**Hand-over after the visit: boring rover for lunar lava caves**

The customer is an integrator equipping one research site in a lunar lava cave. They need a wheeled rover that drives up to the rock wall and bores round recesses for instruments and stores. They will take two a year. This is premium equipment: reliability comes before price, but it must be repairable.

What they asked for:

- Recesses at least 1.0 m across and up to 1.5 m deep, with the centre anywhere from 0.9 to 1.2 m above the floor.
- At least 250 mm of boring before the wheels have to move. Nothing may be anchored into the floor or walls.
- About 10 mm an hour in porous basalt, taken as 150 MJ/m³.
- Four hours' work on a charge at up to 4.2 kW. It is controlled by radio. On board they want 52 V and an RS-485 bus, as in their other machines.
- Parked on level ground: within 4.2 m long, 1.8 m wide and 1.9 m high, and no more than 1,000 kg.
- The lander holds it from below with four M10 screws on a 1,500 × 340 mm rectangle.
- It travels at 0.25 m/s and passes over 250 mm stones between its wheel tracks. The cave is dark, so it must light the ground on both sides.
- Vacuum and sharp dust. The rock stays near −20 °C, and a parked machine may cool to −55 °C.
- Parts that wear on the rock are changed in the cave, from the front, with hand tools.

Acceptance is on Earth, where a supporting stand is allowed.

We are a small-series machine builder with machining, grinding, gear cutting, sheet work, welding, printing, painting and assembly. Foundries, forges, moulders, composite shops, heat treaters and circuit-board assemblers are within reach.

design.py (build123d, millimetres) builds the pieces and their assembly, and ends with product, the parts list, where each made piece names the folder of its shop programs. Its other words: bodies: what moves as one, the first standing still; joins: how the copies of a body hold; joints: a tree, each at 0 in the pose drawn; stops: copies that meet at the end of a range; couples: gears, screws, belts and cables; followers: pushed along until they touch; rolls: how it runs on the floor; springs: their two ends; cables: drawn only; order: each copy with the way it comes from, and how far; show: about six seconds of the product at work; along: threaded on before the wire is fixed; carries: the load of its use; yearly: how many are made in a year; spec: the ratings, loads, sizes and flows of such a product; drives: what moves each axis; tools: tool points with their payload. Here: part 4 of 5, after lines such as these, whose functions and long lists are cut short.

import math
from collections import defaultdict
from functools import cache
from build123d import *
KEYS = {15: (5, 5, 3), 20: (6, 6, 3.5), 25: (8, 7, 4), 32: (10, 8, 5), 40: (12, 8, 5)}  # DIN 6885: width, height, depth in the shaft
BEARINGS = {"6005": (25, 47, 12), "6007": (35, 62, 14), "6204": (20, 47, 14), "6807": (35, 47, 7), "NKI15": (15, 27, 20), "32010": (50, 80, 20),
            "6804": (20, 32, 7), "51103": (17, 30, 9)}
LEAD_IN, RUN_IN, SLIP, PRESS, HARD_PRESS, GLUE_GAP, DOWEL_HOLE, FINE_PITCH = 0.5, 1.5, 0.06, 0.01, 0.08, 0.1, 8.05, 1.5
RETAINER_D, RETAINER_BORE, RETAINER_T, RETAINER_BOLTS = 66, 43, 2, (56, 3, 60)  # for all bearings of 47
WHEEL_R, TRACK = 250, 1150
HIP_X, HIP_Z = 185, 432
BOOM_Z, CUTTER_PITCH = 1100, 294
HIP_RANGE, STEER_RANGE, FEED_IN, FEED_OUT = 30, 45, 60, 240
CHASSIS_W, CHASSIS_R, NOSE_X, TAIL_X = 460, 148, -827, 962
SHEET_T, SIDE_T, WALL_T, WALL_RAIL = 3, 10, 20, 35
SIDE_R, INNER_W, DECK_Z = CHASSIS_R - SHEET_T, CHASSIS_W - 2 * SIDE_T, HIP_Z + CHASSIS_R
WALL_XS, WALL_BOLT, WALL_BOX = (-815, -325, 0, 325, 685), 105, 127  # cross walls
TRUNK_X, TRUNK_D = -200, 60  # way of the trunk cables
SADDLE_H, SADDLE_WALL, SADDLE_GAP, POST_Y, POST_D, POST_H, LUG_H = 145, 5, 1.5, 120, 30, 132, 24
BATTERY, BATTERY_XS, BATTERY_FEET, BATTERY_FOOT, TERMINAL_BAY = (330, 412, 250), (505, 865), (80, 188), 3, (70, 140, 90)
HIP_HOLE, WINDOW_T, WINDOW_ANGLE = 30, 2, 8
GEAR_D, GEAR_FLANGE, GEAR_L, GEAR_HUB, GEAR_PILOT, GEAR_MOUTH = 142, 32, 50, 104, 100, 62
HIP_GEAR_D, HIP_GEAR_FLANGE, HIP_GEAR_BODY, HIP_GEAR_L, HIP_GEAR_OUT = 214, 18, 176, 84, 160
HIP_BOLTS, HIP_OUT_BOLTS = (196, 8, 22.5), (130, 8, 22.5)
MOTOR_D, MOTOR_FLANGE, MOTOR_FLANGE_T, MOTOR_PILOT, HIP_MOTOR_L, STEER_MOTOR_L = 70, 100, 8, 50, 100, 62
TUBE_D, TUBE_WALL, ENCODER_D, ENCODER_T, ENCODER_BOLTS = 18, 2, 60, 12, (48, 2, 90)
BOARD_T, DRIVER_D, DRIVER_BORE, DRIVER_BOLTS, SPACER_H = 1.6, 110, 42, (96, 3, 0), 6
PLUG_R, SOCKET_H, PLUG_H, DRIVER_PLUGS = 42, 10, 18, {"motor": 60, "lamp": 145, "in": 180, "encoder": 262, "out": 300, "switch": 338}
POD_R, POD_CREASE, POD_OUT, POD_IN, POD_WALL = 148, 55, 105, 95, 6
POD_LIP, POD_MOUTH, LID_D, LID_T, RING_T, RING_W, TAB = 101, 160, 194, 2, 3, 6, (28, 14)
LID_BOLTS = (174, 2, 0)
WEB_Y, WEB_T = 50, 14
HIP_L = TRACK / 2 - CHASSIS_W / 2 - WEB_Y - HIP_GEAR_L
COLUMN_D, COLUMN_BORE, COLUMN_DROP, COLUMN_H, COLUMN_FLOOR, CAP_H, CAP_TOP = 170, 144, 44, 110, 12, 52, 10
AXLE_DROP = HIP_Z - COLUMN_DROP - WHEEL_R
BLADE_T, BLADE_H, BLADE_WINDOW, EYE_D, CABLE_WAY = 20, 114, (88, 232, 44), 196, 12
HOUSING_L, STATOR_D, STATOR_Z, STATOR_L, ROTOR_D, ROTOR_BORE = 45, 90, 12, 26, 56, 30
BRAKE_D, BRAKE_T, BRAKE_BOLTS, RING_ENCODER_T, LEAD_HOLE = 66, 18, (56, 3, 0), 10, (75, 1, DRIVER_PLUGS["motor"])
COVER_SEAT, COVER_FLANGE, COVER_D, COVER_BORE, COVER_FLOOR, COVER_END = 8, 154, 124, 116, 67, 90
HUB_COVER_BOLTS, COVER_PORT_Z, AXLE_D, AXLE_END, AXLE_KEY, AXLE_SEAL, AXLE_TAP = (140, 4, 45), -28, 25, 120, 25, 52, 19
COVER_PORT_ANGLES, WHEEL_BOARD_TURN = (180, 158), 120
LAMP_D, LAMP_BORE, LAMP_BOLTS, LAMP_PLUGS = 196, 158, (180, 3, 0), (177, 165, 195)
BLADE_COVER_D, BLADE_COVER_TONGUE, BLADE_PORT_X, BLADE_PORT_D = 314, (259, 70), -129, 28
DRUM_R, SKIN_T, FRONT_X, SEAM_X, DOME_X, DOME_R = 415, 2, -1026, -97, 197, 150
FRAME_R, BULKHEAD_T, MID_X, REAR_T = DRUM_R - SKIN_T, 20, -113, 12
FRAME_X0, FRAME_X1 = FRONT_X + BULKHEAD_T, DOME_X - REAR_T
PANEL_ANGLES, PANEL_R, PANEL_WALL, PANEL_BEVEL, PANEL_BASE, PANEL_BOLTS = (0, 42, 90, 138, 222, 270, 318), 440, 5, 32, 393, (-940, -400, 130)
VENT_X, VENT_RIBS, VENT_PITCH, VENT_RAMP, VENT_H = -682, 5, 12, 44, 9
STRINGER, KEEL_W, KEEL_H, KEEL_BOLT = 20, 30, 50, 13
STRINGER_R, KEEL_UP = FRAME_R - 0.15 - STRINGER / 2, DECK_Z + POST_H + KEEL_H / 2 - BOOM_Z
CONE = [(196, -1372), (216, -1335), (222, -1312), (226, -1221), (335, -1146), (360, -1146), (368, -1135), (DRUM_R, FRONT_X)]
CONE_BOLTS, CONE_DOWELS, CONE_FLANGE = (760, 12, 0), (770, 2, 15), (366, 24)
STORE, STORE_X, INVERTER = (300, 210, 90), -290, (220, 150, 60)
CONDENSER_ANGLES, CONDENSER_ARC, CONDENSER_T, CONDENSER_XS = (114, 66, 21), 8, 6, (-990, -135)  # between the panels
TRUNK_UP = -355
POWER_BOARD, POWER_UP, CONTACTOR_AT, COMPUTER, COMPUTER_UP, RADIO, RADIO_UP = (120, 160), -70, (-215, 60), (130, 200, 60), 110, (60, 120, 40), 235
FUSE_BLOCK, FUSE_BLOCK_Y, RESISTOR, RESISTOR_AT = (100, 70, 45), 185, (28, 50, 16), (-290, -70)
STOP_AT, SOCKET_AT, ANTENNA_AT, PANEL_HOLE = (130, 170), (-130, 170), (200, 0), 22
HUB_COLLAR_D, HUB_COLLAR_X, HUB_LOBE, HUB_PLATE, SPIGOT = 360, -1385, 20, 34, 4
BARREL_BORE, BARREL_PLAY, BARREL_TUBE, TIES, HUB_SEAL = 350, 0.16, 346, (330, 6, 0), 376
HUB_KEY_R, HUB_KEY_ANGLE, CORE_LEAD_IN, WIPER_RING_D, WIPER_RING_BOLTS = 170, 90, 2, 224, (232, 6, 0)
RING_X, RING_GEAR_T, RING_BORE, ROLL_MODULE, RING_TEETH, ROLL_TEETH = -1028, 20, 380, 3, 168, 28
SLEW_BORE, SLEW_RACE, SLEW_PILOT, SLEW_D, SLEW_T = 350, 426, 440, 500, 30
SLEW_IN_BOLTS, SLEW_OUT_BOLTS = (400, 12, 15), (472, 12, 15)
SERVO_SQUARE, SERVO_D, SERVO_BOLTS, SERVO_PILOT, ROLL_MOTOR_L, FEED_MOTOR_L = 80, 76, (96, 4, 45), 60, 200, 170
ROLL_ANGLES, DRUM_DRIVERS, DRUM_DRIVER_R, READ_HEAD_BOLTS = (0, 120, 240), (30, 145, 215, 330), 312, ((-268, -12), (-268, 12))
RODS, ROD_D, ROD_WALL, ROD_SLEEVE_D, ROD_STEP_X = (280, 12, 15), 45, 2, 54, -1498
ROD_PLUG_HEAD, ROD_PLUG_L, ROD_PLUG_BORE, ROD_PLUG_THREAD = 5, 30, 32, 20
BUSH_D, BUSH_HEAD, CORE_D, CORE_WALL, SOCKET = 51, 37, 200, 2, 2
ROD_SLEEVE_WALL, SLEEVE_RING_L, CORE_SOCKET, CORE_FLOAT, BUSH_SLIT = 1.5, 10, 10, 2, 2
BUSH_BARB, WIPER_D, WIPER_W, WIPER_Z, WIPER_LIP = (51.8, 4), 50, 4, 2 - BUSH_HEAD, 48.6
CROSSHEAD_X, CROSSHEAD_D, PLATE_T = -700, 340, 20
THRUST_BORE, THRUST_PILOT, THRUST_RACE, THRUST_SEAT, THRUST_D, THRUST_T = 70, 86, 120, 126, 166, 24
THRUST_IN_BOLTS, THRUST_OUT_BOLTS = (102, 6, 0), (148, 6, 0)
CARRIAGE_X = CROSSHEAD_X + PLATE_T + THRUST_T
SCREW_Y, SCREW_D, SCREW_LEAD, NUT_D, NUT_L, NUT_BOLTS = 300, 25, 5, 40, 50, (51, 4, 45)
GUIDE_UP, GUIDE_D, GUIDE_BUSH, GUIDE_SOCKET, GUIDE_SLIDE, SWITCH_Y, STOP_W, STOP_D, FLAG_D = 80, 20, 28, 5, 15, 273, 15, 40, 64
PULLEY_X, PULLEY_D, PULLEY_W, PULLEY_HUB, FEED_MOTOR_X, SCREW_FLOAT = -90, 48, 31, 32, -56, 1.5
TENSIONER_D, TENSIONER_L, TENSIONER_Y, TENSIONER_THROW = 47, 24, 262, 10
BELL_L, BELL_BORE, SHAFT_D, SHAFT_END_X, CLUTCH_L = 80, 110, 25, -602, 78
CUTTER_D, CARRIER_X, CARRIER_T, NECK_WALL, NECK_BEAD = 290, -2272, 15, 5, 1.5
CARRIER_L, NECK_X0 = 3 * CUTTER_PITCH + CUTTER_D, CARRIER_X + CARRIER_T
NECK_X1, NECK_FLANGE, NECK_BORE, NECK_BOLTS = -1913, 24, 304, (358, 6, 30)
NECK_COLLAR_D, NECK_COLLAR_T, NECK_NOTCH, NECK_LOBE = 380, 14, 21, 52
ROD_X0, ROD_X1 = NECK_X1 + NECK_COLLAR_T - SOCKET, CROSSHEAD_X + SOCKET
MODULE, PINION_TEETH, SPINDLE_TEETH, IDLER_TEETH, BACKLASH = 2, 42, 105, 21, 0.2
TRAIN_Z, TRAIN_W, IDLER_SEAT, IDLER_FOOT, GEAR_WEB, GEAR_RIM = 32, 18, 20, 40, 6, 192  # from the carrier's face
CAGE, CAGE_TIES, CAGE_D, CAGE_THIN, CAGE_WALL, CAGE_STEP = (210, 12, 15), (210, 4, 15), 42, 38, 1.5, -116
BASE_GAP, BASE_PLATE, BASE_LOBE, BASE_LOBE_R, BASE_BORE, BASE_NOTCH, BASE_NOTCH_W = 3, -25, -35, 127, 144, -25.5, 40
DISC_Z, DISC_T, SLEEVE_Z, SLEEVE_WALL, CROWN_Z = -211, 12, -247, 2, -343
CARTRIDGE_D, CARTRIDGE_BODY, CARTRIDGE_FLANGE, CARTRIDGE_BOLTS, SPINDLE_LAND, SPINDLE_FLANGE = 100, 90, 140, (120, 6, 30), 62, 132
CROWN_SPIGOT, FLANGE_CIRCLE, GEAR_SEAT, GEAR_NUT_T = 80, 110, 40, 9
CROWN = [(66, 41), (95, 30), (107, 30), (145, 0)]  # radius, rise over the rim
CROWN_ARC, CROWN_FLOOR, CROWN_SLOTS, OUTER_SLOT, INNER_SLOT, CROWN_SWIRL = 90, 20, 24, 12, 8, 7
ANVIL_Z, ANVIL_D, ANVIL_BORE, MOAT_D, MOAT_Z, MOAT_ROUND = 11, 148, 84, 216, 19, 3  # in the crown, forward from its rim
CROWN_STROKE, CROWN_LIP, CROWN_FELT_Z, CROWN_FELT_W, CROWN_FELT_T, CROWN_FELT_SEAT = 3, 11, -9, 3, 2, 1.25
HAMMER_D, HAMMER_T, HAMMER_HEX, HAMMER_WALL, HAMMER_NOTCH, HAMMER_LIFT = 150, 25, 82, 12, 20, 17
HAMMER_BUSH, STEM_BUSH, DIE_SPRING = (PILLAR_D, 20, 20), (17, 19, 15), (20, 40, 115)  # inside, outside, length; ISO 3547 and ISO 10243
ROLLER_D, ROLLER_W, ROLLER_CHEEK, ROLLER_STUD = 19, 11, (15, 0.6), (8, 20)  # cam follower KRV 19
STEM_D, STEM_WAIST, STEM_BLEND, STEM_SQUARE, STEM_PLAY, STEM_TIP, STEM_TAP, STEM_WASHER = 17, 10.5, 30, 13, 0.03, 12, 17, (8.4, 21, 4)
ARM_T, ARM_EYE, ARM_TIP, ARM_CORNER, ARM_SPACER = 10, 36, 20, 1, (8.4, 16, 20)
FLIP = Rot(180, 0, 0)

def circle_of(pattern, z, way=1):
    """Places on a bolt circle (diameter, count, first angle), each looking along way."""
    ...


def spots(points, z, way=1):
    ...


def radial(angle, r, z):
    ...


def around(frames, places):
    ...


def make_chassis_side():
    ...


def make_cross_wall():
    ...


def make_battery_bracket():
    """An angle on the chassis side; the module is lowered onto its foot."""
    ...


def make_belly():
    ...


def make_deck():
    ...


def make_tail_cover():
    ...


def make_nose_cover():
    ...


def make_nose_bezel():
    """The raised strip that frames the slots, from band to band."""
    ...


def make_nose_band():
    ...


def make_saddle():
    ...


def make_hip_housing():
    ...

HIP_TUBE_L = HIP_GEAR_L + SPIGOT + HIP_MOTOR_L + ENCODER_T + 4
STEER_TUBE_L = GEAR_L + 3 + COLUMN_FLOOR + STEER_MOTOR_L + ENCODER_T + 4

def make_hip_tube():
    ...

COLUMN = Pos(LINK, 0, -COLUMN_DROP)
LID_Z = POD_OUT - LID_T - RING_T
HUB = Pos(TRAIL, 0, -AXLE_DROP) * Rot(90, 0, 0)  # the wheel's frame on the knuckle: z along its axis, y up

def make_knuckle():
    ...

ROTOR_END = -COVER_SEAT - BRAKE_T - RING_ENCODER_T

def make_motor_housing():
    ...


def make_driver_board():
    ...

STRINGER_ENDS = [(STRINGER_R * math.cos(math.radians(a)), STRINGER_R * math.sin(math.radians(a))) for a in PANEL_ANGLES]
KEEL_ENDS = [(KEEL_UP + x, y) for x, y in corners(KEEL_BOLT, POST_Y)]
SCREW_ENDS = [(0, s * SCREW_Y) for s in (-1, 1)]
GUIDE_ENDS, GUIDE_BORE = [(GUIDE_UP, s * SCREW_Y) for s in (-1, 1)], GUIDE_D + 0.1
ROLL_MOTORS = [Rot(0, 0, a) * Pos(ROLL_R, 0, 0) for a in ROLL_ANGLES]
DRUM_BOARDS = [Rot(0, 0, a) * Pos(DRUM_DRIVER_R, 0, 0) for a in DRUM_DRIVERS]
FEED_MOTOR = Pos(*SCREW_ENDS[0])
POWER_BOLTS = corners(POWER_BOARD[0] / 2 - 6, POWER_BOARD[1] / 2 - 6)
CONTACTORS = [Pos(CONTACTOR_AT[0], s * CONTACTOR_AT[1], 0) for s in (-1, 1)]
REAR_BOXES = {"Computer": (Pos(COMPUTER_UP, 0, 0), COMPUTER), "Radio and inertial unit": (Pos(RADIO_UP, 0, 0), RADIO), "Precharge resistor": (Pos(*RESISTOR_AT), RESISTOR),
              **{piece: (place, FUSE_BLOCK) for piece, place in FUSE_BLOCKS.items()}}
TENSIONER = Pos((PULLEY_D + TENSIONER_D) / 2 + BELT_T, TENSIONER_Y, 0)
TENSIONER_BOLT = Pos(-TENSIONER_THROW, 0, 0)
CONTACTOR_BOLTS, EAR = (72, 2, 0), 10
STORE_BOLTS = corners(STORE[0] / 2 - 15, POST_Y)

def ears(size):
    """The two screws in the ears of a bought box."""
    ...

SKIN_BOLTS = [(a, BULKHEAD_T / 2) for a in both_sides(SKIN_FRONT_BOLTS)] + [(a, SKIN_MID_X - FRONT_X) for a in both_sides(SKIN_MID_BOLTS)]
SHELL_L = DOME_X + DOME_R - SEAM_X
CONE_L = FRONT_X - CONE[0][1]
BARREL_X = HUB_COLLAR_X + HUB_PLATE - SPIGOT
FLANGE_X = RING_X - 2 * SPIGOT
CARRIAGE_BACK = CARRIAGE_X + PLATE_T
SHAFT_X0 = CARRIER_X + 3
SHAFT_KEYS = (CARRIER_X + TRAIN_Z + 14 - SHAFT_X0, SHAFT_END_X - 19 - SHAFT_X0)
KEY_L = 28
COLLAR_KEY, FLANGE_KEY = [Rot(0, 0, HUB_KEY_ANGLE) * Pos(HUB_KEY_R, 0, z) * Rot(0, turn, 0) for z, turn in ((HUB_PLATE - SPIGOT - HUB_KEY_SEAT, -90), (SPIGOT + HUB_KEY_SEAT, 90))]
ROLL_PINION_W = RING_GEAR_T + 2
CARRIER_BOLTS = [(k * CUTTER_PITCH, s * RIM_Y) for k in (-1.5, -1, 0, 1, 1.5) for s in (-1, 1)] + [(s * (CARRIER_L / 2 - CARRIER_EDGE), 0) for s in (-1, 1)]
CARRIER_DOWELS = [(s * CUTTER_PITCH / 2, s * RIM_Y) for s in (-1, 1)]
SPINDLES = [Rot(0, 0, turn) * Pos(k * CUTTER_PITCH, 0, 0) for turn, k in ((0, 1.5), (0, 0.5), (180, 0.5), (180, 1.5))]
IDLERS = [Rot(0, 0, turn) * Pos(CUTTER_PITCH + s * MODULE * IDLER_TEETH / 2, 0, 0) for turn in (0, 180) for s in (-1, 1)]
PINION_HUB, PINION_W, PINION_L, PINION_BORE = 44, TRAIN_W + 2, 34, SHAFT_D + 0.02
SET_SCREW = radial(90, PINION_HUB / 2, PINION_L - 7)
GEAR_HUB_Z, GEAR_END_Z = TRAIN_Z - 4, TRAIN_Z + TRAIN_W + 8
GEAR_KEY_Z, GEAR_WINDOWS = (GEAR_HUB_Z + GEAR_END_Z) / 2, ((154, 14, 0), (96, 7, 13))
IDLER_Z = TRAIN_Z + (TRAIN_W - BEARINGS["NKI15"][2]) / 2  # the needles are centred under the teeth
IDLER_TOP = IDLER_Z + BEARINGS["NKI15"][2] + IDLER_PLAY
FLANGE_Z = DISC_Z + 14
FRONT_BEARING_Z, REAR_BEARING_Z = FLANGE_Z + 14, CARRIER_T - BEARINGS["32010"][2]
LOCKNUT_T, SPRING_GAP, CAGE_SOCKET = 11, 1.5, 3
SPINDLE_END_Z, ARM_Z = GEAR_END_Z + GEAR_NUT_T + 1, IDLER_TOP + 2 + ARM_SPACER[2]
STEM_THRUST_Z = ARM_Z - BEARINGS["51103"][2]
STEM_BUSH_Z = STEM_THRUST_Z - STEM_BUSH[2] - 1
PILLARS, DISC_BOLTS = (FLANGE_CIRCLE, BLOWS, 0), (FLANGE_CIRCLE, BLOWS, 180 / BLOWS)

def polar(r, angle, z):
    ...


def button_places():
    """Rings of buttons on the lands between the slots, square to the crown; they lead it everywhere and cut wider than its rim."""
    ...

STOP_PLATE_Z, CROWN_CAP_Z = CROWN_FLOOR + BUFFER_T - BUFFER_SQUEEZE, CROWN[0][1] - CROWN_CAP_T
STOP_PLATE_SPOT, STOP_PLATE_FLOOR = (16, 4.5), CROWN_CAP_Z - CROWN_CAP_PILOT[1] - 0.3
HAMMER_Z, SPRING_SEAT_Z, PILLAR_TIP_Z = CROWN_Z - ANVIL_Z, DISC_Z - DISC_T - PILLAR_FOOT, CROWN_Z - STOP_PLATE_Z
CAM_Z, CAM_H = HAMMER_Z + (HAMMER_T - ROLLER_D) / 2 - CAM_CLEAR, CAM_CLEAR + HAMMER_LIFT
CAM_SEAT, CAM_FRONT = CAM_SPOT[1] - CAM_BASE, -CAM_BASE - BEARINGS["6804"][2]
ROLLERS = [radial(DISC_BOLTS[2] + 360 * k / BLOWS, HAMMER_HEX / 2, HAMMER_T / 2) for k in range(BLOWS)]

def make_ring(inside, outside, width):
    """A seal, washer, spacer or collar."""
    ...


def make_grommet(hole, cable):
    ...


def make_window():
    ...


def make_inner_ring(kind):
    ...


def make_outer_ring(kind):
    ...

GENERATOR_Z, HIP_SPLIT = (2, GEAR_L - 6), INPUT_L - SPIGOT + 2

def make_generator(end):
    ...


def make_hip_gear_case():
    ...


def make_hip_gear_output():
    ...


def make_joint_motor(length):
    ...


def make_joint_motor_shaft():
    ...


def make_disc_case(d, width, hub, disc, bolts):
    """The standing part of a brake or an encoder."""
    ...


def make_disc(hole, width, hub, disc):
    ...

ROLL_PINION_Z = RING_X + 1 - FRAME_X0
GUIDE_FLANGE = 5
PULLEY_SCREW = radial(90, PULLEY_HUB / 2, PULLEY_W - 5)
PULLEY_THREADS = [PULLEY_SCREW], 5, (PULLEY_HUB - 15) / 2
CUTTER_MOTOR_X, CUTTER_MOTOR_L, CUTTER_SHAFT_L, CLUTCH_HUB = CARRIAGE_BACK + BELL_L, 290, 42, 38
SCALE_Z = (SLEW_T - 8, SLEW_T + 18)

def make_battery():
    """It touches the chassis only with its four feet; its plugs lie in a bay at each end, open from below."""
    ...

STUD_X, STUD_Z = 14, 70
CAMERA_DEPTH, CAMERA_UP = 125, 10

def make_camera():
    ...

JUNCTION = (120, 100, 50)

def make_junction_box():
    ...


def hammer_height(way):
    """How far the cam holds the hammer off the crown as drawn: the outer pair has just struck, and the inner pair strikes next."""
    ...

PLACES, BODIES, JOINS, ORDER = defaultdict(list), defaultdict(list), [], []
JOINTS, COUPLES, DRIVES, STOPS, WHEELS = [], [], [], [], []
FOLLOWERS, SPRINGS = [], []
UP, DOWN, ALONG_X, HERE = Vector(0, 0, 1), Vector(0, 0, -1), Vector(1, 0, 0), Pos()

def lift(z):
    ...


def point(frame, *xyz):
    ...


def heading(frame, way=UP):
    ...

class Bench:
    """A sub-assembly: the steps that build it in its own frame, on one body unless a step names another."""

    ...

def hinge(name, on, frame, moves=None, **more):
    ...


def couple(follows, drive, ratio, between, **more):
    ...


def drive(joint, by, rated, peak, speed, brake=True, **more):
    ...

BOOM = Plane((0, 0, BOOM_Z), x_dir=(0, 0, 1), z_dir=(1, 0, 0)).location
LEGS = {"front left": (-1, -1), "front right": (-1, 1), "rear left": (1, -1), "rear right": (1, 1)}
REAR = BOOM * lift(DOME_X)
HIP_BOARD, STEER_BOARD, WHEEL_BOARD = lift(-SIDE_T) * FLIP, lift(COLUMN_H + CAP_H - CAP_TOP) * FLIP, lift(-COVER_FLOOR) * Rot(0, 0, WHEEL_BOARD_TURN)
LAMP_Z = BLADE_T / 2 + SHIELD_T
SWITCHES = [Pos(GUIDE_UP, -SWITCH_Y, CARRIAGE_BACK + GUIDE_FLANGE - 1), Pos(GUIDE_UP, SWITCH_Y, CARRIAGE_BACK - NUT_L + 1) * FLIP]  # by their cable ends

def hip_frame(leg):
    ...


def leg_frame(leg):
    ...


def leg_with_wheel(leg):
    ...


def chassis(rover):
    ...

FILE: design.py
def hub_and_roll_motors(drum):
    at = lift(FRAME_X0)
    _, ring = drum.unit([("Slewing ring outer", "chassis"), ("Slewing ring inner", "hub")], at, UP, 60)
    drum.screw("Screw M10x45", around([at], circle_of(SLEW_OUT_BOLTS, SLEW_T)))
    hub = Bench("hub", BOOM, "hub")
    collar = hub.put("Hub collar", lift(HUB_COLLAR_X))
    bushes = hub.put("Rod bush", circle_of(RODS, HUB_COLLAR_X), DOWN, 60, join=(collar, "snap"))
    hub.put("Rod wiper", circle_of(RODS, HUB_COLLAR_X + WIPER_Z), DOWN, 20, join=(bushes, "press"))
    hub.put("Core wiper", lift(HUB_COLLAR_X), DOWN, 60, join=(collar, "press"))
    hub.put("Wiper ring", lift(HUB_COLLAR_X) * FLIP, DOWN, 60)
    hub.screw("Screw M3x10", circle_of(WIPER_RING_BOLTS, HUB_COLLAR_X - RETAINER_T, -1))
    hub.put(f"Key 8x{KEY_L}", lift(HUB_COLLAR_X) * COLLAR_KEY, UP, 20, join=(collar, "glue"))
    hub.screw("Tie rod M8x380", circle_of(TIES, HUB_COLLAR_X + HUB_PLATE - 18 + 380))
    hub.put("Hub barrel", lift(BARREL_X), UP, 380)
    back = Bench("hub flange", BOOM, "hub")
    flange = back.put("Hub flange", lift(FLANGE_X))
    back.put("Rod bush", circle_of(RODS, FLANGE_X), DOWN, 60, join=(flange, "snap"))
    back.put(f"Key 8x{KEY_L}", lift(FLANGE_X) * FLANGE_KEY, DOWN, 20, join=(flange, "glue"))
    hub.take(back, UP, 100)
    hub.put("Nut M8", circle_of(TIES, FLANGE_X + HUB_PLATE), UP, 30)
    gear = hub.put("Ring gear", lift(RING_X - RING_GEAR_T), DOWN, 420)
    drum.take(hub, DOWN, 80)
    drum.screw("Screw M10x70", around([at], circle_of(SLEW_IN_BOLTS, SLEW_T)), "hub")
    drum.put("Roll scale", at * lift(SCALE_Z[0]), UP, 40, "hub", (ring, "glue"))
    drum.put("Roll read head", at, UP, 80)
    drum.screw("Screw M6x65", around([at], spots(READ_HEAD_BOLTS, SLEW_T + 20)))
    hinge("hub", "chassis", BOOM * at)
    couple("hub", "carrier roll", 1, ["Rod bush-1", "Boom rod-1"])  # it is the hub that turns the rods
    for k, place in enumerate(ROLL_MOTORS, 1):
        body, turn = f"roll pinion {k}", Rot(0, 0, 180 / ROLL_TEETH)
        by = drum.unit([("Roll motor", "chassis"), ("Roll motor shaft", body, turn)], at * place, UP, 80)
        drum.screw("Screw M6x25", around([at * place], circle_of(SERVO_BOLTS, 10)))
        end = at * place * turn * lift(ROLL_PINION_Z - ROLL_PINION_W)
        pinion = drum.put("Roll pinion", end, DOWN, 60, body)
        drum.put("End washer", end * FLIP, DOWN, 20, body)
        drum.screw("Screw M8x20", [end * FLIP * lift(3)], body)
        hinge(body, "chassis", BOOM * at * place)
        couple(body, "hub", -RING_TEETH / ROLL_TEETH, [pinion, gear])
        if k == 1:
            drive("carrier roll", by, 400, 800, 30)  # all three motors drive and share this rating


def boom_and_carriage():
    """Rods, crosshead, carriage, ball screws and cutter drive: all that slides in from behind."""
    b = Bench("boom", BOOM, "boom")
    b.put("Crosshead", lift(CROSSHEAD_X))
    at = lift(CROSSHEAD_X + PLATE_T)
    b.unit([("Thrust bearing inner", "boom"), ("Thrust bearing outer", "carriage")], at, UP, 30)
    b.screw("Screw M8x25", circle_of(THRUST_IN_BOLTS, CROSSHEAD_X + CORE_SOCKET, -1))
    b.put("Boom core", lift(ROD_X0), DOWN, 30)
    rods = []
    for k, place in enumerate(circle_of(RODS, 0), 1):
        rod = Bench(f"rod {k}", BOOM * place, "boom")
        rods.append(rod.put("Boom rod", lift(ROD_X0 + ROD_PLUG_HEAD)))
        rod.put("Rod plug", lift(ROD_X0), DOWN, 50, join=(rods[-1], "weld"))  # TIG, dressed flush
        rod.put("Rod plug", lift(ROD_X1) * FLIP, UP, 50, join=(rods[-1], "weld"))
        b.take(rod, DOWN, 30)
    b.screw("Screw M12x35", around([at], circle_of(RODS, 0)))
    plate = b.put("Carriage", lift(CARRIAGE_X), UP, 40, "carriage")
    back = lift(CARRIAGE_BACK)
    b.put("Guide bush", spots(GUIDE_ENDS, CARRIAGE_BACK), UP, 70, "carriage", (plate, "press"))
    for switch in SWITCHES:
        b.put("Limit switch", switch, Vector(*heading(switch)), 70, "carriage")
    b.put("Nut M8", spots([(GUIDE_UP, s * SWITCH_Y) for s in (-1, 1)], CARRIAGE_X, -1), DOWN, 50, "carriage")
    guides = b.put("Guide rod", spots(GUIDE_ENDS, FRAME_X0 - GUIDE_SLIDE), UP, 420, "chassis")
    collars = ["Flag collar", "Stop collar"]  # at each end, the wide one lies before the switch that looks that way
    for at_feed, x, way, pieces in ((FEED_OUT, CARRIAGE_BACK - NUT_L - FEED_OUT - STOP_W, DOWN, collars), (-FEED_IN, CARRIAGE_BACK + GUIDE_FLANGE + FEED_IN, UP, collars[::-1])):
        first, _ = [b.put(piece, end, way, 500, "chassis", (guide, "clamp")) for piece, end, guide in zip(pieces, spots(GUIDE_ENDS, x), guides)]
        STOPS.append({"joint": "feed", "at": at_feed, "between": ["Guide bush-1", first]})
    screws = []
    for k, end in enumerate(spots(SCREW_ENDS, 0), 1):
        screw, nut = b.unit([("Ball screw", f"feed screw {k}", lift(FRAME_X0)), ("Ball nut", "carriage", back)], end, UP, 420)
        b.screw("Screw M6x25", around([end * back], circle_of(NUT_BOLTS, 10)), "carriage")
        hinge(f"feed screw {k}", "chassis", BOOM * end * lift(FRAME_X0))
        screws.append((screw, nut))
    shaft = Bench("cutter drive", BOOM, "cutter shaft")
    by = shaft.unit([("Cutter motor", "carriage"), ("Cutter motor shaft", "cutter shaft")], lift(CUTTER_MOTOR_X))
    clutch = shaft.put("Slip clutch", lift(SHAFT_END_X), DOWN, 60, join=(by[1], "clamp"))
    long_shaft = Bench("drive shaft", BOOM, "cutter shaft")
    long_shaft.put("Drive shaft", lift(SHAFT_X0), join=(clutch, "clamp"))
    long_shaft.put(f"Key 8x{KEY_L}", Pos(SHAFT_D / 2 - KEYS[SHAFT_D][2], 0, SHAFT_X0 + SHAFT_KEYS[1]), ALONG_X, 20)
    shaft.take(long_shaft, DOWN, 60)
    b.put("Clutch bell", back, UP, 30, "carriage")
    b.take(shaft, UP, 1750)
    b.screw("Screw M8x130", circle_of(THRUST_OUT_BOLTS, CUTTER_MOTOR_X + 14), "carriage")
    JOINTS.append({"name": "feed", "type": "slide", "on": "chassis", "moves": "carriage", "at": point(BOOM, *GUIDE_ENDS[0], CARRIAGE_X), "axis": heading(BOOM, DOWN), "range": [-FEED_IN, FEED_OUT]})
    hinge("carrier roll", "carriage", BOOM * at * lift(THRUST_T / 2), "boom")
    hinge("cutter shaft", "boom", BOOM * lift(NECK_X1))
    drive("cutter shaft", by, 90, 120, 1800, brake=False, **{"with": "carrier roll"})  # the slip clutch sets the peak
    return b, rods, screws

def drum_frame(drum):
    """From the belly skin to the rear bulkhead, with all that the frame holds."""
    belly = drum.put("Belly skin", lift(FRONT_X), ALONG_X, 100)
    drum.put("Trunk grommet", radial(0, 1 - FRAME_R, TRUNK_X), ALONG_X, 20, join=(belly, "press"))
    keels = spots([(KEEL_UP, s * POST_Y) for s in (-1, 1)], FRAME_X0)
    drum.put("Keel", keels, ALONG_X, 150)
    drum.screw("Screw M10x190", around(keels, [radial(0, KEEL_H / 2 - 11, x - FRAME_X0) for x in WALL_XS[:2]]))
    front = drum.put("Front bulkhead", lift(FRONT_X), DOWN, 60)
    drum.screw("Screw M8x30", spots(KEEL_ENDS, FRONT_X + 9, -1))
    width = BEARINGS["6204"][2]
    for k, end in enumerate(spots(SCREW_ENDS, FRAME_X0 - width), 1):
        drum.bearing("6204", end, UP, f"feed screw {k}", "chassis", front)
        drum.retainer(end * lift(width))
    for place in DRUM_BOARDS:
        drum.board("Driver board", place * lift(FRAME_X0), circle_of(DRIVER_BOLTS, 0))
    hub_and_roll_motors(drum)
    store = Pos(KEEL_UP + KEEL_H / 2, 0, STORE_X) * Rot(0, 90, 0)
    drum.put("Heat store", store, ALONG_X, 100)
    drum.screw("Screw M6x20", around([store], spots(STORE_BOLTS, 8)))
    drum.put("Inverter", store * lift(STORE[2]), ALONG_X, 100)
    drum.screw("Screw M5x16", around([store], spots(ears(INVERTER), STORE[2] + 5)))
    boom, rods, screws = boom_and_carriage()
    drum.take(boom, UP, 2500)
    drum.put("Stringer", [Rot(0, 0, a) * Pos(STRINGER_R, 0, FRAME_X0) for a in PANEL_ANGLES], UP, 1300)
    drum.screw("Screw M6x30", spots(STRINGER_ENDS, FRONT_X + 7, -1))
    cone = Bench("cone", BOOM * lift(CONE[0][1]), "chassis")
    casting = cone.put("Cone")
    cone.put("Hub seal", HERE, DOWN, 30, join=(casting, "press"))
    cone.put("Dowel", circle_of(CONE_DOWELS, CONE_L - 10), UP, 30, join=(casting, "press"))
    drum.take(cone, DOWN, 1300)
    drum.screw("Screw M8x30", circle_of(CONE_BOLTS, FRAME_X0))
    wall = Bench("middle bulkhead", BOOM, "chassis")
    middle = wall.put("Middle bulkhead", lift(MID_X))
    wall.put("Trunk grommet", Pos(TRUNK_UP, 0, MID_X + BULKHEAD_T), UP, 20, join=(middle, "press"))
    for k, end in enumerate(spots(SCREW_ENDS, MID_X), 1):
        JOINS.append([wall.bearing("6204", end, DOWN, f"feed screw {k}", "chassis", middle), screws[k - 1][0], "press"])
        wall.retainer(end * FLIP)
    drum.take(wall, UP, 330)
    for k, end in enumerate(spots(SCREW_ENDS, MID_X + width), 1):
        drum.put("Screw locknut", end, UP, 90, f"feed screw {k}")
    drum.screw("Screw M8x30", spots(GUIDE_ENDS, MID_X + BULKHEAD_T))
    loop, ends = Bench("belt with its pulleys", BOOM, "chassis"), spots(SCREW_ENDS, PULLEY_X)  # the centres are fixed, so all three slide on together
    loop.step(pulleys := [loop.copy("Pulley", end, f"feed screw {k}") for k, end in enumerate(ends, 1)], None, None)
    loop.step([belt := loop.copy("Toothed belt", lift(PULLEY_X))], None, None, in_place="wound")
    drum.take(loop, UP, 90)
    for k, end in enumerate(ends, 1):
        drum.screw("Set screw M5x8", [end * PULLEY_SCREW * lift(8 - PULLEY_THREADS[2])], f"feed screw {k}")
    at = lift(MID_X + BULKHEAD_T) * TENSIONER
    drum.unit([("Belt tensioner", "chassis"), ("Belt roller", "belt roller")], at, UP, 40)
    drum.screw("Screw M8x35", [at * TENSIONER_BOLT * lift(TENSIONER_L)])
    hinge("belt roller", "chassis", BOOM * at * lift(TENSIONER_L / 2))
    drum.put("Motor spacer", around([FEED_MOTOR], circle_of(SERVO_BOLTS, MID_X + BULKHEAD_T)), UP, 90)
    by = drum.unit([("Feed motor", "chassis"), ("Feed motor sleeve", "feed screw 1")], FEED_MOTOR * lift(FEED_MOTOR_X), UP, 260)
    drum.screw("Screw M6x60", around([FEED_MOTOR], circle_of(SERVO_BOLTS, FEED_MOTOR_X + 10)))
    couple("feed screw 1", "feed", 360 / SCREW_LEAD, list(screws[0]), unit=True)
    couple("feed screw 2", "feed screw 1", 1, pulleys[::-1], belt=belt)
    drive("feed", by, 1000, 3000, 5)  # through 4:1 the motor takes 1.8 A for the rated thrust and 5.3 A for the peak, so its current sets the thrust
    drum.screw("Screw M6x25", [radial(a, STRINGER_R + STRINGER / 2 - 7, MID_X + BULKHEAD_T / 2) for a in PANEL_ANGLES])
    drum.take(electronics(), UP, 250)
    drum.screw("Screw M6x30", spots(STRINGER_ENDS, DOME_X))
    drum.screw("Screw M8x30", spots(KEEL_ENDS, DOME_X))
    return rods


def electronics():
    b = Bench("rear bulkhead", REAR, "chassis")
    plate = b.put("Rear bulkhead", lift(-REAR_T))
    b.put("Trunk grommet", Pos(TRUNK_UP, 0, 0), UP, 20, join=(plate, "press"))
    b.put("Contactor", CONTACTORS, UP, 30)
    b.screw("Screw M5x16", around(CONTACTORS, circle_of(CONTACTOR_BOLTS, 5)))
    b.board("Power board", Pos(POWER_UP, 0, 0), spots(POWER_BOLTS, 0))
    for piece, (at, size) in REAR_BOXES.items():
        b.put(piece, at, UP, 30)
        b.screw("Screw M5x16", around([at], spots(ears(size), 5)))
    return b


CUTTER_WAYS = 1, -1, -1, 1  # as the cutter shaft turns forward


def gear_train():
    """The carrier's plate with its spindles, gears, idlers and the cams' stems."""
    b = Bench("gear train", BOOM * lift(CARRIER_X), "boom")
    plate, gears, idlers = b.put("Carrier plate"), [], []
    b.bearing("6005", lift(CARRIER_T - BEARINGS["6005"][2]), UP, "cutter shaft", "boom", plate)
    b.retainer(lift(CARRIER_T))
    pins = b.put("Idler pin", IDLERS, UP, 60)
    b.screw("Screw M10x25", around(IDLERS, [FLIP]))
    for k, place in enumerate(SPINDLES, 1):
        body = f"cutter {k}"
        c = Bench(f"spindle {k}", b.frame * place, body)
        cartridge = c.put("Cartridge", body="boom")
        back_to_back = (lift(FRONT_BEARING_Z + BEARINGS["32010"][2]) * FLIP, DOWN), (lift(REAR_BEARING_Z), UP)
        rings = [c.bearing("32010", at, way, body, "boom", cartridge, 50) for at, way in back_to_back]
        c.put("Spindle seal", lift(FLANGE_Z + 3), DOWN, 30, "boom", (cartridge, "press"))
        spindle = c.put("Spindle", HERE, DOWN, 280)
        JOINS.append([rings[0], spindle, "press"])  # pressed home by a sleeve on the cone
        c.put("Preload spring", lift(CARRIER_T), UP, 60)
        c.put("Locknut", lift(CARRIER_T + SPRING_GAP), UP, 60)
        c.put("Stem bush", lift(STEM_BUSH_Z), UP, 25, join=(spindle, "press"))
        c.bearing("51103", lift(STEM_THRUST_Z), UP, "boom", body, spindle, 15)
        c.put("Key 12x25", Pos(GEAR_SEAT / 2 - KEYS[GEAR_SEAT][2], 0, GEAR_KEY_Z), ALONG_X, 40)
        b.take(c, DOWN, 80)
        b.screw("Screw M8x25", around([place], circle_of(CARTRIDGE_BOLTS, CARRIER_T)))
        gears.append(b.put("Spindle gear", place, UP, 50, body))
        b.put("Gear locknut", place * lift(GEAR_END_Z), UP, 20, body)
        hinge(body, "boom", c.frame)
    for k, place in enumerate(IDLERS, 1):
        body = f"idler {k}"
        c = Bench(body, b.frame * place, body)
        idlers.append(c.put("Idler"))
        JOINS.append([c.bearing("NKI15", lift(IDLER_Z), UP, "boom", body, idlers[-1], 30), pins[k - 1], "press"])
        b.take(c, UP, 50)
        hinge(body, "boom", c.frame * lift(TRAIN_Z + TRAIN_W / 2))
    b.put("Idler washer", around(IDLERS, [lift(IDLER_TOP)]), UP, 30)
    b.put("Arm spacer", around(IDLERS, [lift(IDLER_TOP + 2)]), UP, 30)
    for k, (place, way) in enumerate(zip(SPINDLES, CUTTER_WAYS), 1):
        stem = Bench(f"stem {k}", b.frame * place * Rot(0, 0, 180 if way > 0 else 0), "boom")
        stem.put("Cam stem")
        stem.put("Stem arm", lift(ARM_Z), UP, 20)
        stem.put("Stem washer", lift(ARM_Z + ARM_T), UP, 10)
        stem.screw("Screw M8x20", [lift(ARM_Z + ARM_T + STEM_WASHER[2])])
        b.take(stem, UP, 440)
    b.screw("Screw M8x40", around(IDLERS, [lift(ARM_Z + ARM_T)]))
    for inner, first, second, outer in ((2, 1, 2, 1), (3, 3, 4, 4)):
        couple(f"cutter {inner}", "cutter shaft", -PINION_TEETH / SPINDLE_TEETH, [gears[inner - 1], "Pinion-1"])
        couple(f"idler {first}", f"cutter {inner}", -SPINDLE_TEETH / IDLER_TEETH, [idlers[first - 1], gears[inner - 1]])
        couple(f"idler {second}", f"idler {first}", -1, [idlers[second - 1], idlers[first - 1]])
        couple(f"cutter {outer}", f"idler {second}", -IDLER_TEETH / SPINDLE_TEETH, [gears[outer - 1], idlers[second - 1]])
    return b


def slide(name, on, frame, ends):
    JOINTS.append({"name": name, "type": "slide", "on": on, "moves": name, "at": point(frame, 0, 0, 0), "axis": heading(frame), "range": [round(end, 2) + 0 for end in ends]})


def hammer(b, k):
    """Springs, hammer and cam on a cutter's pillars; the cam's screw draws the hammer onto its springs."""
    body, way = f"hammer {k}", CUTTER_WAYS[k - 1]
    height, feet = hammer_height(way), circle_of(PILLARS, SPRING_SEAT_Z, -1)
    springs = b.put("Outer hammer spring" if way > 0 else "Inner hammer spring", feet, DOWN, 160)
    h = Bench(body, b.frame * lift(HAMMER_Z + height), body)
    ring, rollers = h.put("Hammer"), []
    h.put("Hammer bush", circle_of(PILLARS, HAMMER_T - HAMMER_BUSH[2]), UP, 25, join=(ring, "press"))
    for n, place in enumerate(ROLLERS, 1):
        rollers.append(h.unit([("Roller stud", body), ("Roller", f"roller {k} {n}")], place, -Vector(*heading(place)), 25)[1])
        h.put("Nut M8", place * lift(HAMMER_WALL), Vector(*heading(place)), 30)
    b.take(h, DOWN, 70)
    cam = b.put("Hammer cam" if way > 0 else "Mirrored hammer cam", lift(CAM_Z), DOWN, 50, "boom")
    b.put("Stem washer", lift(CAM_Z + CAM_SEAT) * FLIP, DOWN, 30, "boom")
    b.screw("Screw M8x20", [lift(CAM_Z + CAM_SEAT - STEM_WASHER[2]) * FLIP], "boom")
    b.bearing("6804", lift(CAM_Z + CAM_FRONT), DOWN, b.body, "boom", cam, 20)
    slide(body, b.body, h.frame * circle_of(PILLARS, HAMMER_T / 2)[0], (-height, HAMMER_LIFT - height))
    for n, place in enumerate(ROLLERS, 1):
        hinge(f"roller {k} {n}", body, h.frame * place * lift(-ROLLER_W / 2))
    FOLLOWERS.append({"joint": body, "between": [rollers[0], cam], "toward": -1})
    STOPS.append({"joint": body, "at": round(-height, 2) + 0, "between": [ring, f"Crown-{k}"]})
    SPRINGS.extend({"copy": spring, "from": [b.body, point(b.frame * foot, 0, 0, 0)], "to": [body, point(h.frame * top, 0, 0, 0)]}
                   for spring, foot, top in zip(springs, feet, circle_of(PILLARS, HAMMER_T)))


def cutter(head, k, place):
    body, frame = f"cutter {k}", head.frame * lift(CARRIER_X) * place
    cage = Bench(f"cage {k}", frame, body)
    disc = cage.put("Head disc")
    cage.screw("Tie rod M6x215", circle_of(CAGE_TIES, DISC_Z - DISC_T + 215))
    cage.put("Cage rod", circle_of(CAGE, 0), UP, 220)
    cage.put("Base collar", HERE, UP, 40)
    cage.put("Nut M6", circle_of(CAGE_TIES, BASE_PLATE + 10), UP, 20)
    head.take(cage, DOWN, 360)
    b = Bench(body, frame, body)
    b.steps = head.steps
    b.screw("Screw M10x25", circle_of(DISC_BOLTS, DISC_Z - DISC_T, -1))
    pillars = b.put("Pillar", circle_of(PILLARS, 0), DOWN, 30)
    hammer(b, k)
    b.put("Cutter sleeve", HERE, DOWN, 130, join=(disc, "glue"))
    front = lift(CROWN_Z) * FLIP
    crown = Bench(f"crown {k}", frame * front, f"crown {k}")
    dome = crown.put("Crown")
    for place in button_places():
        crown.put("Carbide button", place, Vector(*heading(place)), 15, join=(dome, "press"))
    felt = crown.copy("Crown felt", lift(CROWN_FELT_Z))
    crown.step([felt], None, None, in_place="wound")
    JOINS.append([felt, dome, "glue"])
    b.take(crown, DOWN, 50)
    buffer = b.put("Crown buffer", front, DOWN, 40)
    b.put("Stop plate", front, DOWN, 40)
    b.screw("Button screw M8x20", around([front], circle_of(PILLARS, CROWN_CAP_Z - STOP_PLATE_SPOT[1])))
    b.put("Crown cap", front, DOWN, 40)
    b.screw("Sunk screw M8x20", [front * lift(CROWN[0][1])])
    slide(crown.body, body, crown.frame * circle_of(PILLARS, (ANVIL_Z + CROWN_FLOOR) / 2)[0], (0, CROWN_STROKE))
    STOPS.extend({"joint": crown.body, "at": at, "between": [dome, other]} for at, other in ((0, pillars[0]), (CROWN_STROKE, buffer)))


def cutting_head(rover, rods):
    b = Bench("head", BOOM, "boom")
    b.steps = rover.steps
    _, front_rings = [b.put("Sleeve ring", circle_of(RODS, x), DOWN, 420, join=(rods, "glue")) for x in (ROD_STEP_X - SLEEVE_RING_L, ROD_X0 + ROD_PLUG_HEAD)]
    b.put("Rod sleeve", circle_of(RODS, ROD_X0 + SOCKET), DOWN, 420, join=(front_rings, "glue"))
    collar = b.put("Neck collar", lift(NECK_X1), DOWN, 440, join=("Boom core-1", "glue"))
    b.screw("Screw M12x30", circle_of(RODS, NECK_X1 - SPIGOT, -1))
    b.bearing("6005", lift(NECK_X1 - SPIGOT), DOWN, "cutter shaft", "boom", collar, 400)
    b.retainer(lift(NECK_X1 - SPIGOT) * FLIP, 400)
    b.put(f"Key 8x{KEY_L}", Pos(SHAFT_D / 2 - KEYS[SHAFT_D][2], 0, SHAFT_X0 + SHAFT_KEYS[0]), ALONG_X, 20, "cutter shaft")
    at = lift(CARRIER_X + TRAIN_Z - 1)
    b.put("Pinion", at, DOWN, 80, "cutter shaft")
    b.screw("Set screw M6x10", [at * SET_SCREW * lift(10 - (PINION_HUB - SHAFT_D) / 2)], "cutter shaft")
    neck = b.put("Neck", lift(NECK_X0), DOWN, 380)
    b.screw("Screw M10x40", circle_of(NECK_BOLTS, NECK_X1 + NECK_NOTCH), sideways=80)
    b.put("Dowel", spots(CARRIER_DOWELS, NECK_X0 - 10), DOWN, 30, join=(neck, "press"))
    b.take(gear_train(), DOWN, 100)
    b.screw("Screw M8x20", spots(CARRIER_BOLTS, CARRIER_X + 8.5, -1))
    for k, place in enumerate(SPINDLES, 1):
        cutter(b, k, place)


def drum_covers(drum):
    skins = []
    for piece, side in (("Side skin", 1), ("Mirrored side skin", -1)):
        radiator, out = Bench(piece.lower(), BOOM, "chassis"), polar(1, side * CONDENSER_ANGLES[1], 0)
        skins.append(radiator.put(piece, lift(FRONT_X)))
        radiator.put("Condenser", [Rot(0, 0, side * a) for a in CONDENSER_ANGLES], -out, 40, join=(skins[-1], "glue"))
        drum.take(radiator, out, 300)
    drum.screw("Button screw M4x10", [radial(a, DRUM_R, FRONT_X + z) for a, z in SKIN_BOLTS])
    shell = Bench("rear shell", BOOM * lift(SEAM_X), "chassis")
    shell.put("Rear shell")
    for piece, at in (("Stop button", STOP_AT), ("Charging socket", SOCKET_AT), ("Antenna", ANTENNA_AT)):
        shell.put(piece, Pos(*at, SHELL_L), UP, 50)
        shell.put("Panel nut", Pos(*at, SHELL_L - SKIN_T) * FLIP, DOWN, 50)
    drum.take(shell, UP, 460)
    for a in PANEL_ANGLES:
        at = Rot(0, 0, a) * Plane((0, 0, 0), x_dir=(0, 0, 1), z_dir=(1, 0, 0)).location
        drum.put("Panel", at, polar(1, a, 0), 40)
        drum.screw("Sunk screw M5x40", around([at], spots([(x, 0) for x in PANEL_BOLTS], PANEL_R)))
    for a, b in zip(PANEL_ANGLES, PANEL_ANGLES[1:4]):
        for side, sheet in zip((1, -1), skins):
            middle = side * (a + b) / 2
            drum.put("Rib pad" if a else "Top rib pad", Rot(0, 0, middle) * lift(VENT_X), polar(1, middle, 0), 40, join=(sheet, "glue"))


def lay_out():
    rover = Bench("rover", HERE, "chassis")
    chassis(rover)
    for leg, (_, side) in LEGS.items():
        rover.take(leg_with_wheel(leg), Vector(0, side, 0), 100)
        pod = Bench(leg + " pod", hip_frame(leg) * lift(TRACK / 2 - CHASSIS_W / 2), leg + " leg")
        pod.steps = rover.steps
        pod.screw("Screw M10x30", circle_of(HIP_OUT_BOLTS, WEB_T - WEB_Y - 1))
        pod.put("Pod lid", lift(LID_Z), UP, 20)
        pod.put("Pod ring", lift(LID_Z + LID_T), UP, 20)
        pod.screw("Sunk screw M3x12", circle_of(LID_BOLTS, POD_OUT))
    drum = Bench("drum", BOOM, "chassis")
    drum.steps = rover.steps
    cutting_head(rover, drum_frame(drum))
    drum_covers(drum)
    ORDER.extend(rover.steps)


# ================================================================ cables
CABLES = []
X, Y, Z = ALONG_X, Vector(0, 1, 0), UP
SOCKET_Z, PLUG_Z = [SPACER_H + BOARD_T + height for height in (SOCKET_H, PLUG_H)]
POWER_PLUGS = {"rail": (-48, -40), "standing": (-48, 60), "drum": (-48, 10), "coils": (-10, 68), "stop": (25, 68), "computer": (48, 30), "radio": (48, 0),
               "chassis": (48, -28), "inverter": (48, -52)}


def way(body, frame, *stops):
    """Points that a cable passes, each (x, y, z, direction) in a frame."""
    return [[body, point(frame, *xyz), heading(frame, Vector(direction).normalized())] for *xyz, direction in stops]


def plugged(body, board, x, y, direction):
    """From a socket's mouth to the back of its plug, or with -Z the other way."""
    return way(body, board, *[(x, y, z, direction) for z in (SOCKET_Z, PLUG_Z)[::round(direction.Z)]])


def plug(body, board, name, direction=Z):
    """One of a driver board's plugs."""
    x, y, _ = polar(PLUG_R, DRIVER_PLUGS[name], 0)
    return plugged(body, board, x, y, direction)


def cable(d, *ways, finish="black rubber"):
    CABLES.append({"d": d, "finish": finish, "through": [stop for stops in ways for stop in stops]})


def through_side(board, name, d):
    """From a hip driver's socket, round through the board's bore and the chassis side."""
    angle, across = DRIVER_PLUGS[name], HIP_HOLE / 2 - 3.5 - d / 2
    r = (PLUG_R + across) / 2
    return plug("chassis", board, name) + way("chassis", board, (*polar(PLUG_R - r, angle, PLUG_Z + r), polar(-1, angle, 0)), *[(*polar(-across, angle, z), -Z) for z in (PLUG_Z, -SIDE_T)])


def service_loop(body, hub, name, r, z, sweep):
    """From a wheel driver's socket round the brake, r from the axis: slack enough to plug it in with the cover 100 mm off."""
    first = DRIVER_PLUGS[name] + WHEEL_BOARD_TURN
    turns = range(0, abs(sweep) - 29, 45)[1:]
    angles, onward = [first + math.copysign(turn, sweep) for turn in turns], math.copysign(90, sweep)
    return plug(body, hub * WHEEL_BOARD, name)[:1] + way(body, hub, *[(*polar(r, a, z), polar(1, a + onward, 0)) for a in angles])

def leg_cables(leg):
    (sx, sy), link, knuckle = LEGS[leg], leg + " leg", leg + " knuckle"
    hip, pod, column = hip_frame(leg), leg_frame(leg), leg_frame(leg) * COLUMN
    hub, outboard, tube = column * HUB, sx * sy, HIP_L + HIP_GEAR_L - HIP_TUBE_L
    box = [(-35, sy * JUNCTION[0] / 2, HIP_Z + 15 * sx, Y * sy), *[(0, sy * 110, HIP_Z + 15, X)] * (sx > 0)]
    cable(8, way("chassis", HERE, *box), plug("chassis", hip * HIP_BOARD, "in", -Z))
    for name, d, r, z in (("motor", 6, MOTOR_D / 2 + 3, tube + 30), ("encoder", 4, ENCODER_D / 2 + 2, tube + 12)):
        cable(d, through_side(hip * HIP_BOARD, name, d), way("chassis", hip, (*polar(r, 180 - DRIVER_PLUGS[name], z), Z)))
    cable(8, through_side(hip * HIP_BOARD, "out", 8), way(link, hip, (0, 0, tube - 4, Z)),
          way(link, pod, (0, -40 * outboard, 0, Y * outboard), (40, 0, 0, X)), way(link, column, (-74, 0, COLUMN_DROP, X), (-46, 0, COLUMN_DROP + 28, Z)),
          plug(link, column * STEER_BOARD, "in", -Z))
    cable(8, plug(link, column * STEER_BOARD, "out")[:1],
          way(knuckle, column, (0, 0, STEER_TUBE_L - GEAR_L, -Z), (0, 0, 38 - AXLE_DROP, -Z), (38, 0, -AXLE_DROP, X)),
          way(knuckle, hub, (-205, 0, 0, X), (BLADE_PORT_X, 0, -BLADE_T / 2, (1, 0, -1)), *[(-r, 0, COVER_PORT_Z, X) for r in (LAMP_BORE / 2, COVER_BORE / 2 - 3)]))
    for name, d, r, z in (("motor", 6, MOTOR_D / 2 + 3, 90), ("encoder", 4, ENCODER_D / 2 + 2, 72)):
        cable(d, plug(link, column * STEER_BOARD, name), way(link, column * STEER_BOARD, (*polar(r, DRIVER_PLUGS[name], z), Z)))
    (bus, lamp), (lamp_d, first, second), lamp_z = COVER_PORT_ANGLES, LAMP_PLUGS, LAMP_Z + BOARD_T + 5
    outward = lambda angle, *radii: way(knuckle, hub, *[(*polar(r, angle, COVER_PORT_Z), polar(1, angle, 0)) for r in radii])
    cable(4, service_loop(knuckle, hub, "in", PLUG_R, COVER_PORT_Z, -120), outward(bus, COVER_BORE / 2 - 3))  # the bus's bare cores, past the grommet
    cable(5, service_loop(knuckle, hub, "motor", 50, -20, 240), way(knuckle, hub, *[(*polar(LEAD_HOLE[0] / 2, LEAD_HOLE[2], z), Z) for z in (-COVER_SEAT, STATOR_Z)]))
    for name, z in (("encoder", ROTOR_END + 5), ("switch", -COVER_SEAT - 6)):  # ring encoder and brake
        end = DRIVER_PLUGS[name] + WHEEL_BOARD_TURN + 270
        cable(3, service_loop(knuckle, hub, name, 38, z, 270), way(knuckle, hub, (*polar(BRAKE_D / 2 + 1.5, end, z), polar(1, end + 100, 0))))
    cable(4, service_loop(knuckle, hub, "lamp", 46, COVER_PORT_Z - 6, -107), outward(lamp, COVER_BORE / 2 - 3, COVER_D / 2 + 8), way(knuckle, hub, (*polar(lamp_d / 2, first, -lamp_z), Z)))
    cable(4, way(knuckle, hub, (*polar(lamp_d / 2, second, -lamp_z - 3), -X), *[(BLADE_PORT_X, -8, z, Z) for z in (-LAMP_Z, LAMP_Z)], (*polar(lamp_d / 2, first, lamp_z + 3), X)))  # J1 to J1


def trunk(x, y, up, d):
    """Up through deck and saddle, and back through the bulkheads; x, y and up are from the middle of the holes."""
    r, z = 3.2 * d + 6, BOOM_Z + TRUNK_UP + up
    return way("chassis", HERE, (TRUNK_X + x, y, DECK_Z - 20, Z), (TRUNK_X + x, y, z - r, Z), (TRUNK_X + x + r, y, z, X), (DOME_X + 4, y, z, X))


def supply_cables():
    rear = lambda *stops: way("chassis", REAR, *stops)
    board = lambda name, direction=-Z: plugged("chassis", REAR * Pos(POWER_UP, 0, 0), *POWER_PLUGS[name], direction)
    up, y = CONTACTOR_AT
    live, switched, heavy = (up - STUD_X, y, STUD_Z), (up - STUD_X, -y, STUD_Z), "orange rubber"
    fuse = lambda side, along, across=0, direction=Z: rear((up + along, side * (FUSE_BLOCK_Y + across), FUSE_BLOCK[2], direction))
    bay, low = BATTERY[0] / 2 - TERMINAL_BAY[0], HIP_Z - 80
    cable(16, way("chassis", HERE, (BATTERY_XS[1] - bay, 0, low, -X), (BATTERY_XS[0] + bay, 0, low, -X)), finish=heavy)
    cable(16, way("chassis", HERE, (BATTERY_XS[0] - bay, 45, low, -X), (-60, 45, low, -X)), trunk(-8, -10, 10, 16), rear((*live, X)), finish=heavy)
    cable(16, rear((up + STUD_X, y, STUD_Z, -Y), (up + STUD_X, -y, STUD_Z, -Y)), finish=heavy)
    for side, stud in ((1, live), (-1, switched)):
        cable(16, rear((*stud, Y * side), (up - STUD_X, side * (FUSE_BLOCK_Y - FUSE_BLOCK[1] / 2), FUSE_BLOCK[2] - 10, (0, side, -0.5))), finish=heavy)
    for s in (-1, 1):  # the precharge resistor lies across the second contactor
        cable(3, rear((RESISTOR_AT[0], RESISTOR_AT[1] + 15 * s, RESISTOR[2], Z), (up - 40, -y + 12 * s, STUD_Z + 10, X), (up + s * STUD_X, -y, STUD_Z, (1, 0, -1))))
    cable(8, rear((*SOCKET_AT, DOME_R - 36, -Z), (up + 55, FUSE_BLOCK_Y, 80, (-1, 0, -0.5))), fuse(1, 15, 0, -Z), finish=heavy)
    cable(4, fuse(1, 35, -20), board("standing"))
    cable(14, rear((up + FUSE_BLOCK[0] / 2, -FUSE_BLOCK_Y - 20, 30, X), (-80, -268, -REAR_T, -Z)),
          way("chassis", BOOM, (-100, -268, MID_X - 10, -Z), (KEEL_UP + 145, -INVERTER[1] / 2, STORE_X + 30, Y)), finish=heavy)
    cable(5, board("inverter", Z), rear((-30, -150, 60, -Y), (-40, -262, -REAR_T, -Z)),
          way("chassis", BOOM, (-60, -200, MID_X + 40, -Z), (-60, -200, MID_X - 10, -Z), (KEEL_UP + 160, -INVERTER[1] / 2, STORE_X + 70, Y)))
    cable(8, fuse(-1, 35, -20), board("rail"), finish=heavy)
    for s in (-1, 1):
        cable(3, board("coils", Z), rear((up + 70, 50 + 14 * s, 55, -X), (up + 20, s * y + 21, 40, (-1, s - 1, 0))))
    cable(4, board("stop", Z), rear((40, 130, 70, (1, 1, 0)), (*STOP_AT, DOME_R - 36, Z)))
    cable(6, board("computer", Z), rear((COMPUTER_UP - COMPUTER[0] / 2, 20, 45, X)))
    cable(5, board("radio", Z), rear((COMPUTER_UP - 60, -20, 75, X), (COMPUTER_UP + 65, -20, 75, X), (RADIO_UP, -20, RADIO[2], -Z)))
    cable(4, rear((RADIO_UP, 30, RADIO[2], Z), (*ANTENNA_AT, DOME_R - 36, Z)))
    junction = lambda y: way("chassis", HERE, (-JUNCTION[2] - WALL_T / 2, y, HIP_Z + 20, -X))
    cable(12, junction(13), trunk(10, 13, -10, 12), rear((-335, -60, 60, -Y), (up - FUSE_BLOCK[0] / 2, -FUSE_BLOCK_Y, 30, X)), finish=heavy)
    cable(5, junction(-10), trunk(14, -10, -14, 5), rear((-290, -10, 85, X), (POWER_UP, -20, 85, X)), board("chassis"))
    cable(6, way("chassis", HERE, (WALL_XS[0] - WALL_T / 2, 60, HIP_Z + CAMERA_UP, X), (WALL_XS[1], 30, HIP_Z + CAMERA_UP, X)), trunk(-12, 14, 12, 6),
          rear((-280, -16, 105, X), (COMPUTER_UP - 50, 30, 105, X), (COMPUTER_UP, 30, COMPUTER[2], -Z)))
    cable(8, board("drum", Z), rear((-180, 16, 85, -X), (-300, 10, 85, -X), (TRUNK_UP - 15, 10, 0, -Z)),
          way("chassis", BOOM, (TRUNK_UP - 15, 10, MID_X, -Z), (TRUNK_UP - 15, 60, TRUNK_X, -Z), (TRUNK_UP - 15, 60, FRAME_X0 + 420, -Z)),
          plug("chassis", BOOM * DRUM_BOARDS[1] * lift(FRAME_X0), "in", -Z))


def drum_cables():
    face = BOOM * lift(FRAME_X0)
    boards = [face * place for place in DRUM_BOARDS]
    ring = lambda r, z, *angles: way("chassis", face, *[(*polar(r, a, z), polar(1, a + 90, 0)) for a in angles])
    for a, b, r, angles in ((1, 2, 325, (180,)), (2, 3, 362, (240, 270, 295)), (3, 0, 362, (0,))):
        cable(8, plug("chassis", boards[a], "out"), ring(r, 66, *angles), plug("chassis", boards[b], "in", -Z))
    for board, motor in zip(boards, ROLL_MOTORS):
        cable(6, plug("chassis", board, "motor"), way("chassis", face * motor, (SERVO_D / 2 + 2, 0, ROLL_MOTOR_L - 20, Z)))
    cable(4, plug("chassis", boards[2], "encoder"), way("chassis", face, (READ_HEAD_BOLTS[0][0] + 30, -20, SLEW_T + 16, Y)))
    cable(6, plug("chassis", boards[3], "motor"), way("chassis", BOOM, (*polar(330, 330, FRAME_X0 + 200), Z), (*polar(330, 330, MID_X), Z)),
          way("chassis", BOOM * FEED_MOTOR, (SERVO_D / 2, 0, FEED_MOTOR_X + FEED_MOTOR_L - 20, -X)))
    cable(4, plug("chassis", boards[3], "encoder"), way("chassis", BOOM, (*polar(330, 327, FRAME_X0 + 200), Z), (*polar(330, 327, MID_X), Z)),
          way("chassis", BOOM * FEED_MOTOR, (SERVO_D / 2, 0, FEED_MOTOR_X + FEED_MOTOR_L - 6, -X)))
    for s, switch in zip((-1, 1), SWITCHES):
        over = [(GUIDE_UP + 50, SWITCH_Y - 55, CARRIAGE_X, Z), (GUIDE_UP + 50, SWITCH_Y - 90, CARRIAGE_BACK + 15, -Y)] * (s > 0)
        cable(3, way("carriage", BOOM * switch, (0, 0, 0, Z), (20, 25, 20, (1, 1, 0))), way("carriage", BOOM, *over, (GUIDE_UP + 45, 5 * s - 225, CARRIAGE_BACK + 15, (1, -1, 0))),
              way("chassis", BOOM, (250, 5 * s - 230, CROSSHEAD_X - 100, -Z)), plug("chassis", boards[3], "switch", -Z))
    cable(14, way("chassis", BOOM, (KEEL_UP + 145, INVERTER[1] / 2, STORE_X - 60, Y), (-130, 235, STORE_X - 120, X)),
          way("carriage", BOOM, (0, 64, CUTTER_MOTOR_X + CUTTER_MOTOR_L - 60, -Y)), finish="orange rubber")
    for x in (-30, -50):  # the two flexible lines of the heat pipe, from the cutter motor's jacket to the wax
        cable(6, way("carriage", BOOM, (0, -64, CUTTER_MOTOR_X + CUTTER_MOTOR_L + x - 30, -Y)),
              way("chassis", BOOM, (-130, -235, STORE_X + x - 80, -X), (KEEL_UP + 80, -STORE[1] / 2, STORE_X + x - 20, Y)), finish="stainless steel")
    x, r = CONDENSER_XS[1] - 25, FRAME_R - CONDENSER_T - 3
    for side in (-1, 1):  # a flexible line on each side, from the wax to each condenser in turn and under the stringers
        onward = lambda r, a: way("chassis", BOOM, (*polar(r, side * a, x), polar(1, side * (a - 90), 0)))
        start = way("chassis", BOOM, (KEEL_UP + 70, side * STORE[1] / 2, x, Y * side))
        for a, stringer in zip(CONDENSER_ANGLES, PANEL_ANGLES[3:0:-1]):
            cable(8, start, onward(FRAME_R - STRINGER - 12, stringer), onward(r, a + CONDENSER_ARC / 2), finish="stainless steel")
            start = onward(r, a - CONDENSER_ARC / 2)


lay_out()
for name in LEGS:
    leg_cables(name)
supply_cables()
drum_cables()


def copies(piece, shape):
    return [place * shape for place in PLACES[piece]]


if __name__ == "__main__":
    assembly = Compound(children=[
        *copies("Chassis side", make_chassis_side()),  # Chassis side
        *copies("Cross wall", make_cross_wall()),  # Cross wall
        *copies("Camera unit", make_camera()),  # Camera unit
        *copies("Junction box", make_junction_box()),  # Junction box
        *copies("Hip grommet", make_grommet(HIP_HOLE, HIP_HOLE - 5)),  # Hip grommet
        *copies("Hip gear case", make_hip_gear_case()),  # Hip gear case
        *copies("Hip gear output", make_hip_gear_output()),  # Hip gear output
        *copies("Hip gear generator", make_generator(HIP_SPLIT)),  # Hip gear generator
        *copies("Hip tube", make_hip_tube()),  # Hip tube
        *copies("Hip motor", make_joint_motor(HIP_MOTOR_L)),  # Hip motor
        *copies("Hip motor shaft", make_joint_motor_shaft()),  # Hip motor shaft
        *copies("Joint encoder", make_disc_case(ENCODER_D, ENCODER_T, 26, 38, ENCODER_BOLTS)),  # Joint encoder
        *copies("Joint encoder disc", make_disc(TUBE_D + GLUE_GAP, ENCODER_T, 26, 38)),  # Joint encoder disc
        *copies("Hip housing", make_hip_housing()),  # Hip housing
        *copies("Board spacer", make_ring(3.2, 6, SPACER_H)),  # Board spacer
        *copies("Driver board", make_driver_board()),  # Driver board
        *copies("Battery bracket", make_battery_bracket()),  # Battery bracket
        *copies("Battery module", make_battery()),  # Battery module
        *copies("Belly", make_belly()),  # Belly
        *copies("Deck", make_deck()),  # Deck
        *copies("Trunk grommet", make_grommet(TRUNK_D, TRUNK_D - 6)),  # Trunk grommet
        *copies("Tail cover", make_tail_cover()),  # Tail cover
        *copies("Nose cover", make_nose_cover()),  # Nose cover
        *copies("Camera window", make_window()),  # Camera window
        *copies("Nose band", make_nose_band()),  # Nose band
        *copies("Nose bezel", make_nose_bezel()),  # Nose bezel
        *copies("Saddle", make_saddle()),  # Saddle
        *copies("Knuckle", make_knuckle()),  # Knuckle
        *copies("Knuckle grommet", make_grommet(CABLE_WAY, 8)),  # Knuckle grommet
        *copies("Motor housing", make_motor_housing()),  # Motor housing
        *copies("Bearing 6807 inner ring", make_inner_ring("6807")),  # Bearing 6807 inner ring
        *copies("Bearing 6807 outer ring", make_outer_ring("6807")),  # Bearing 6807 outer ring
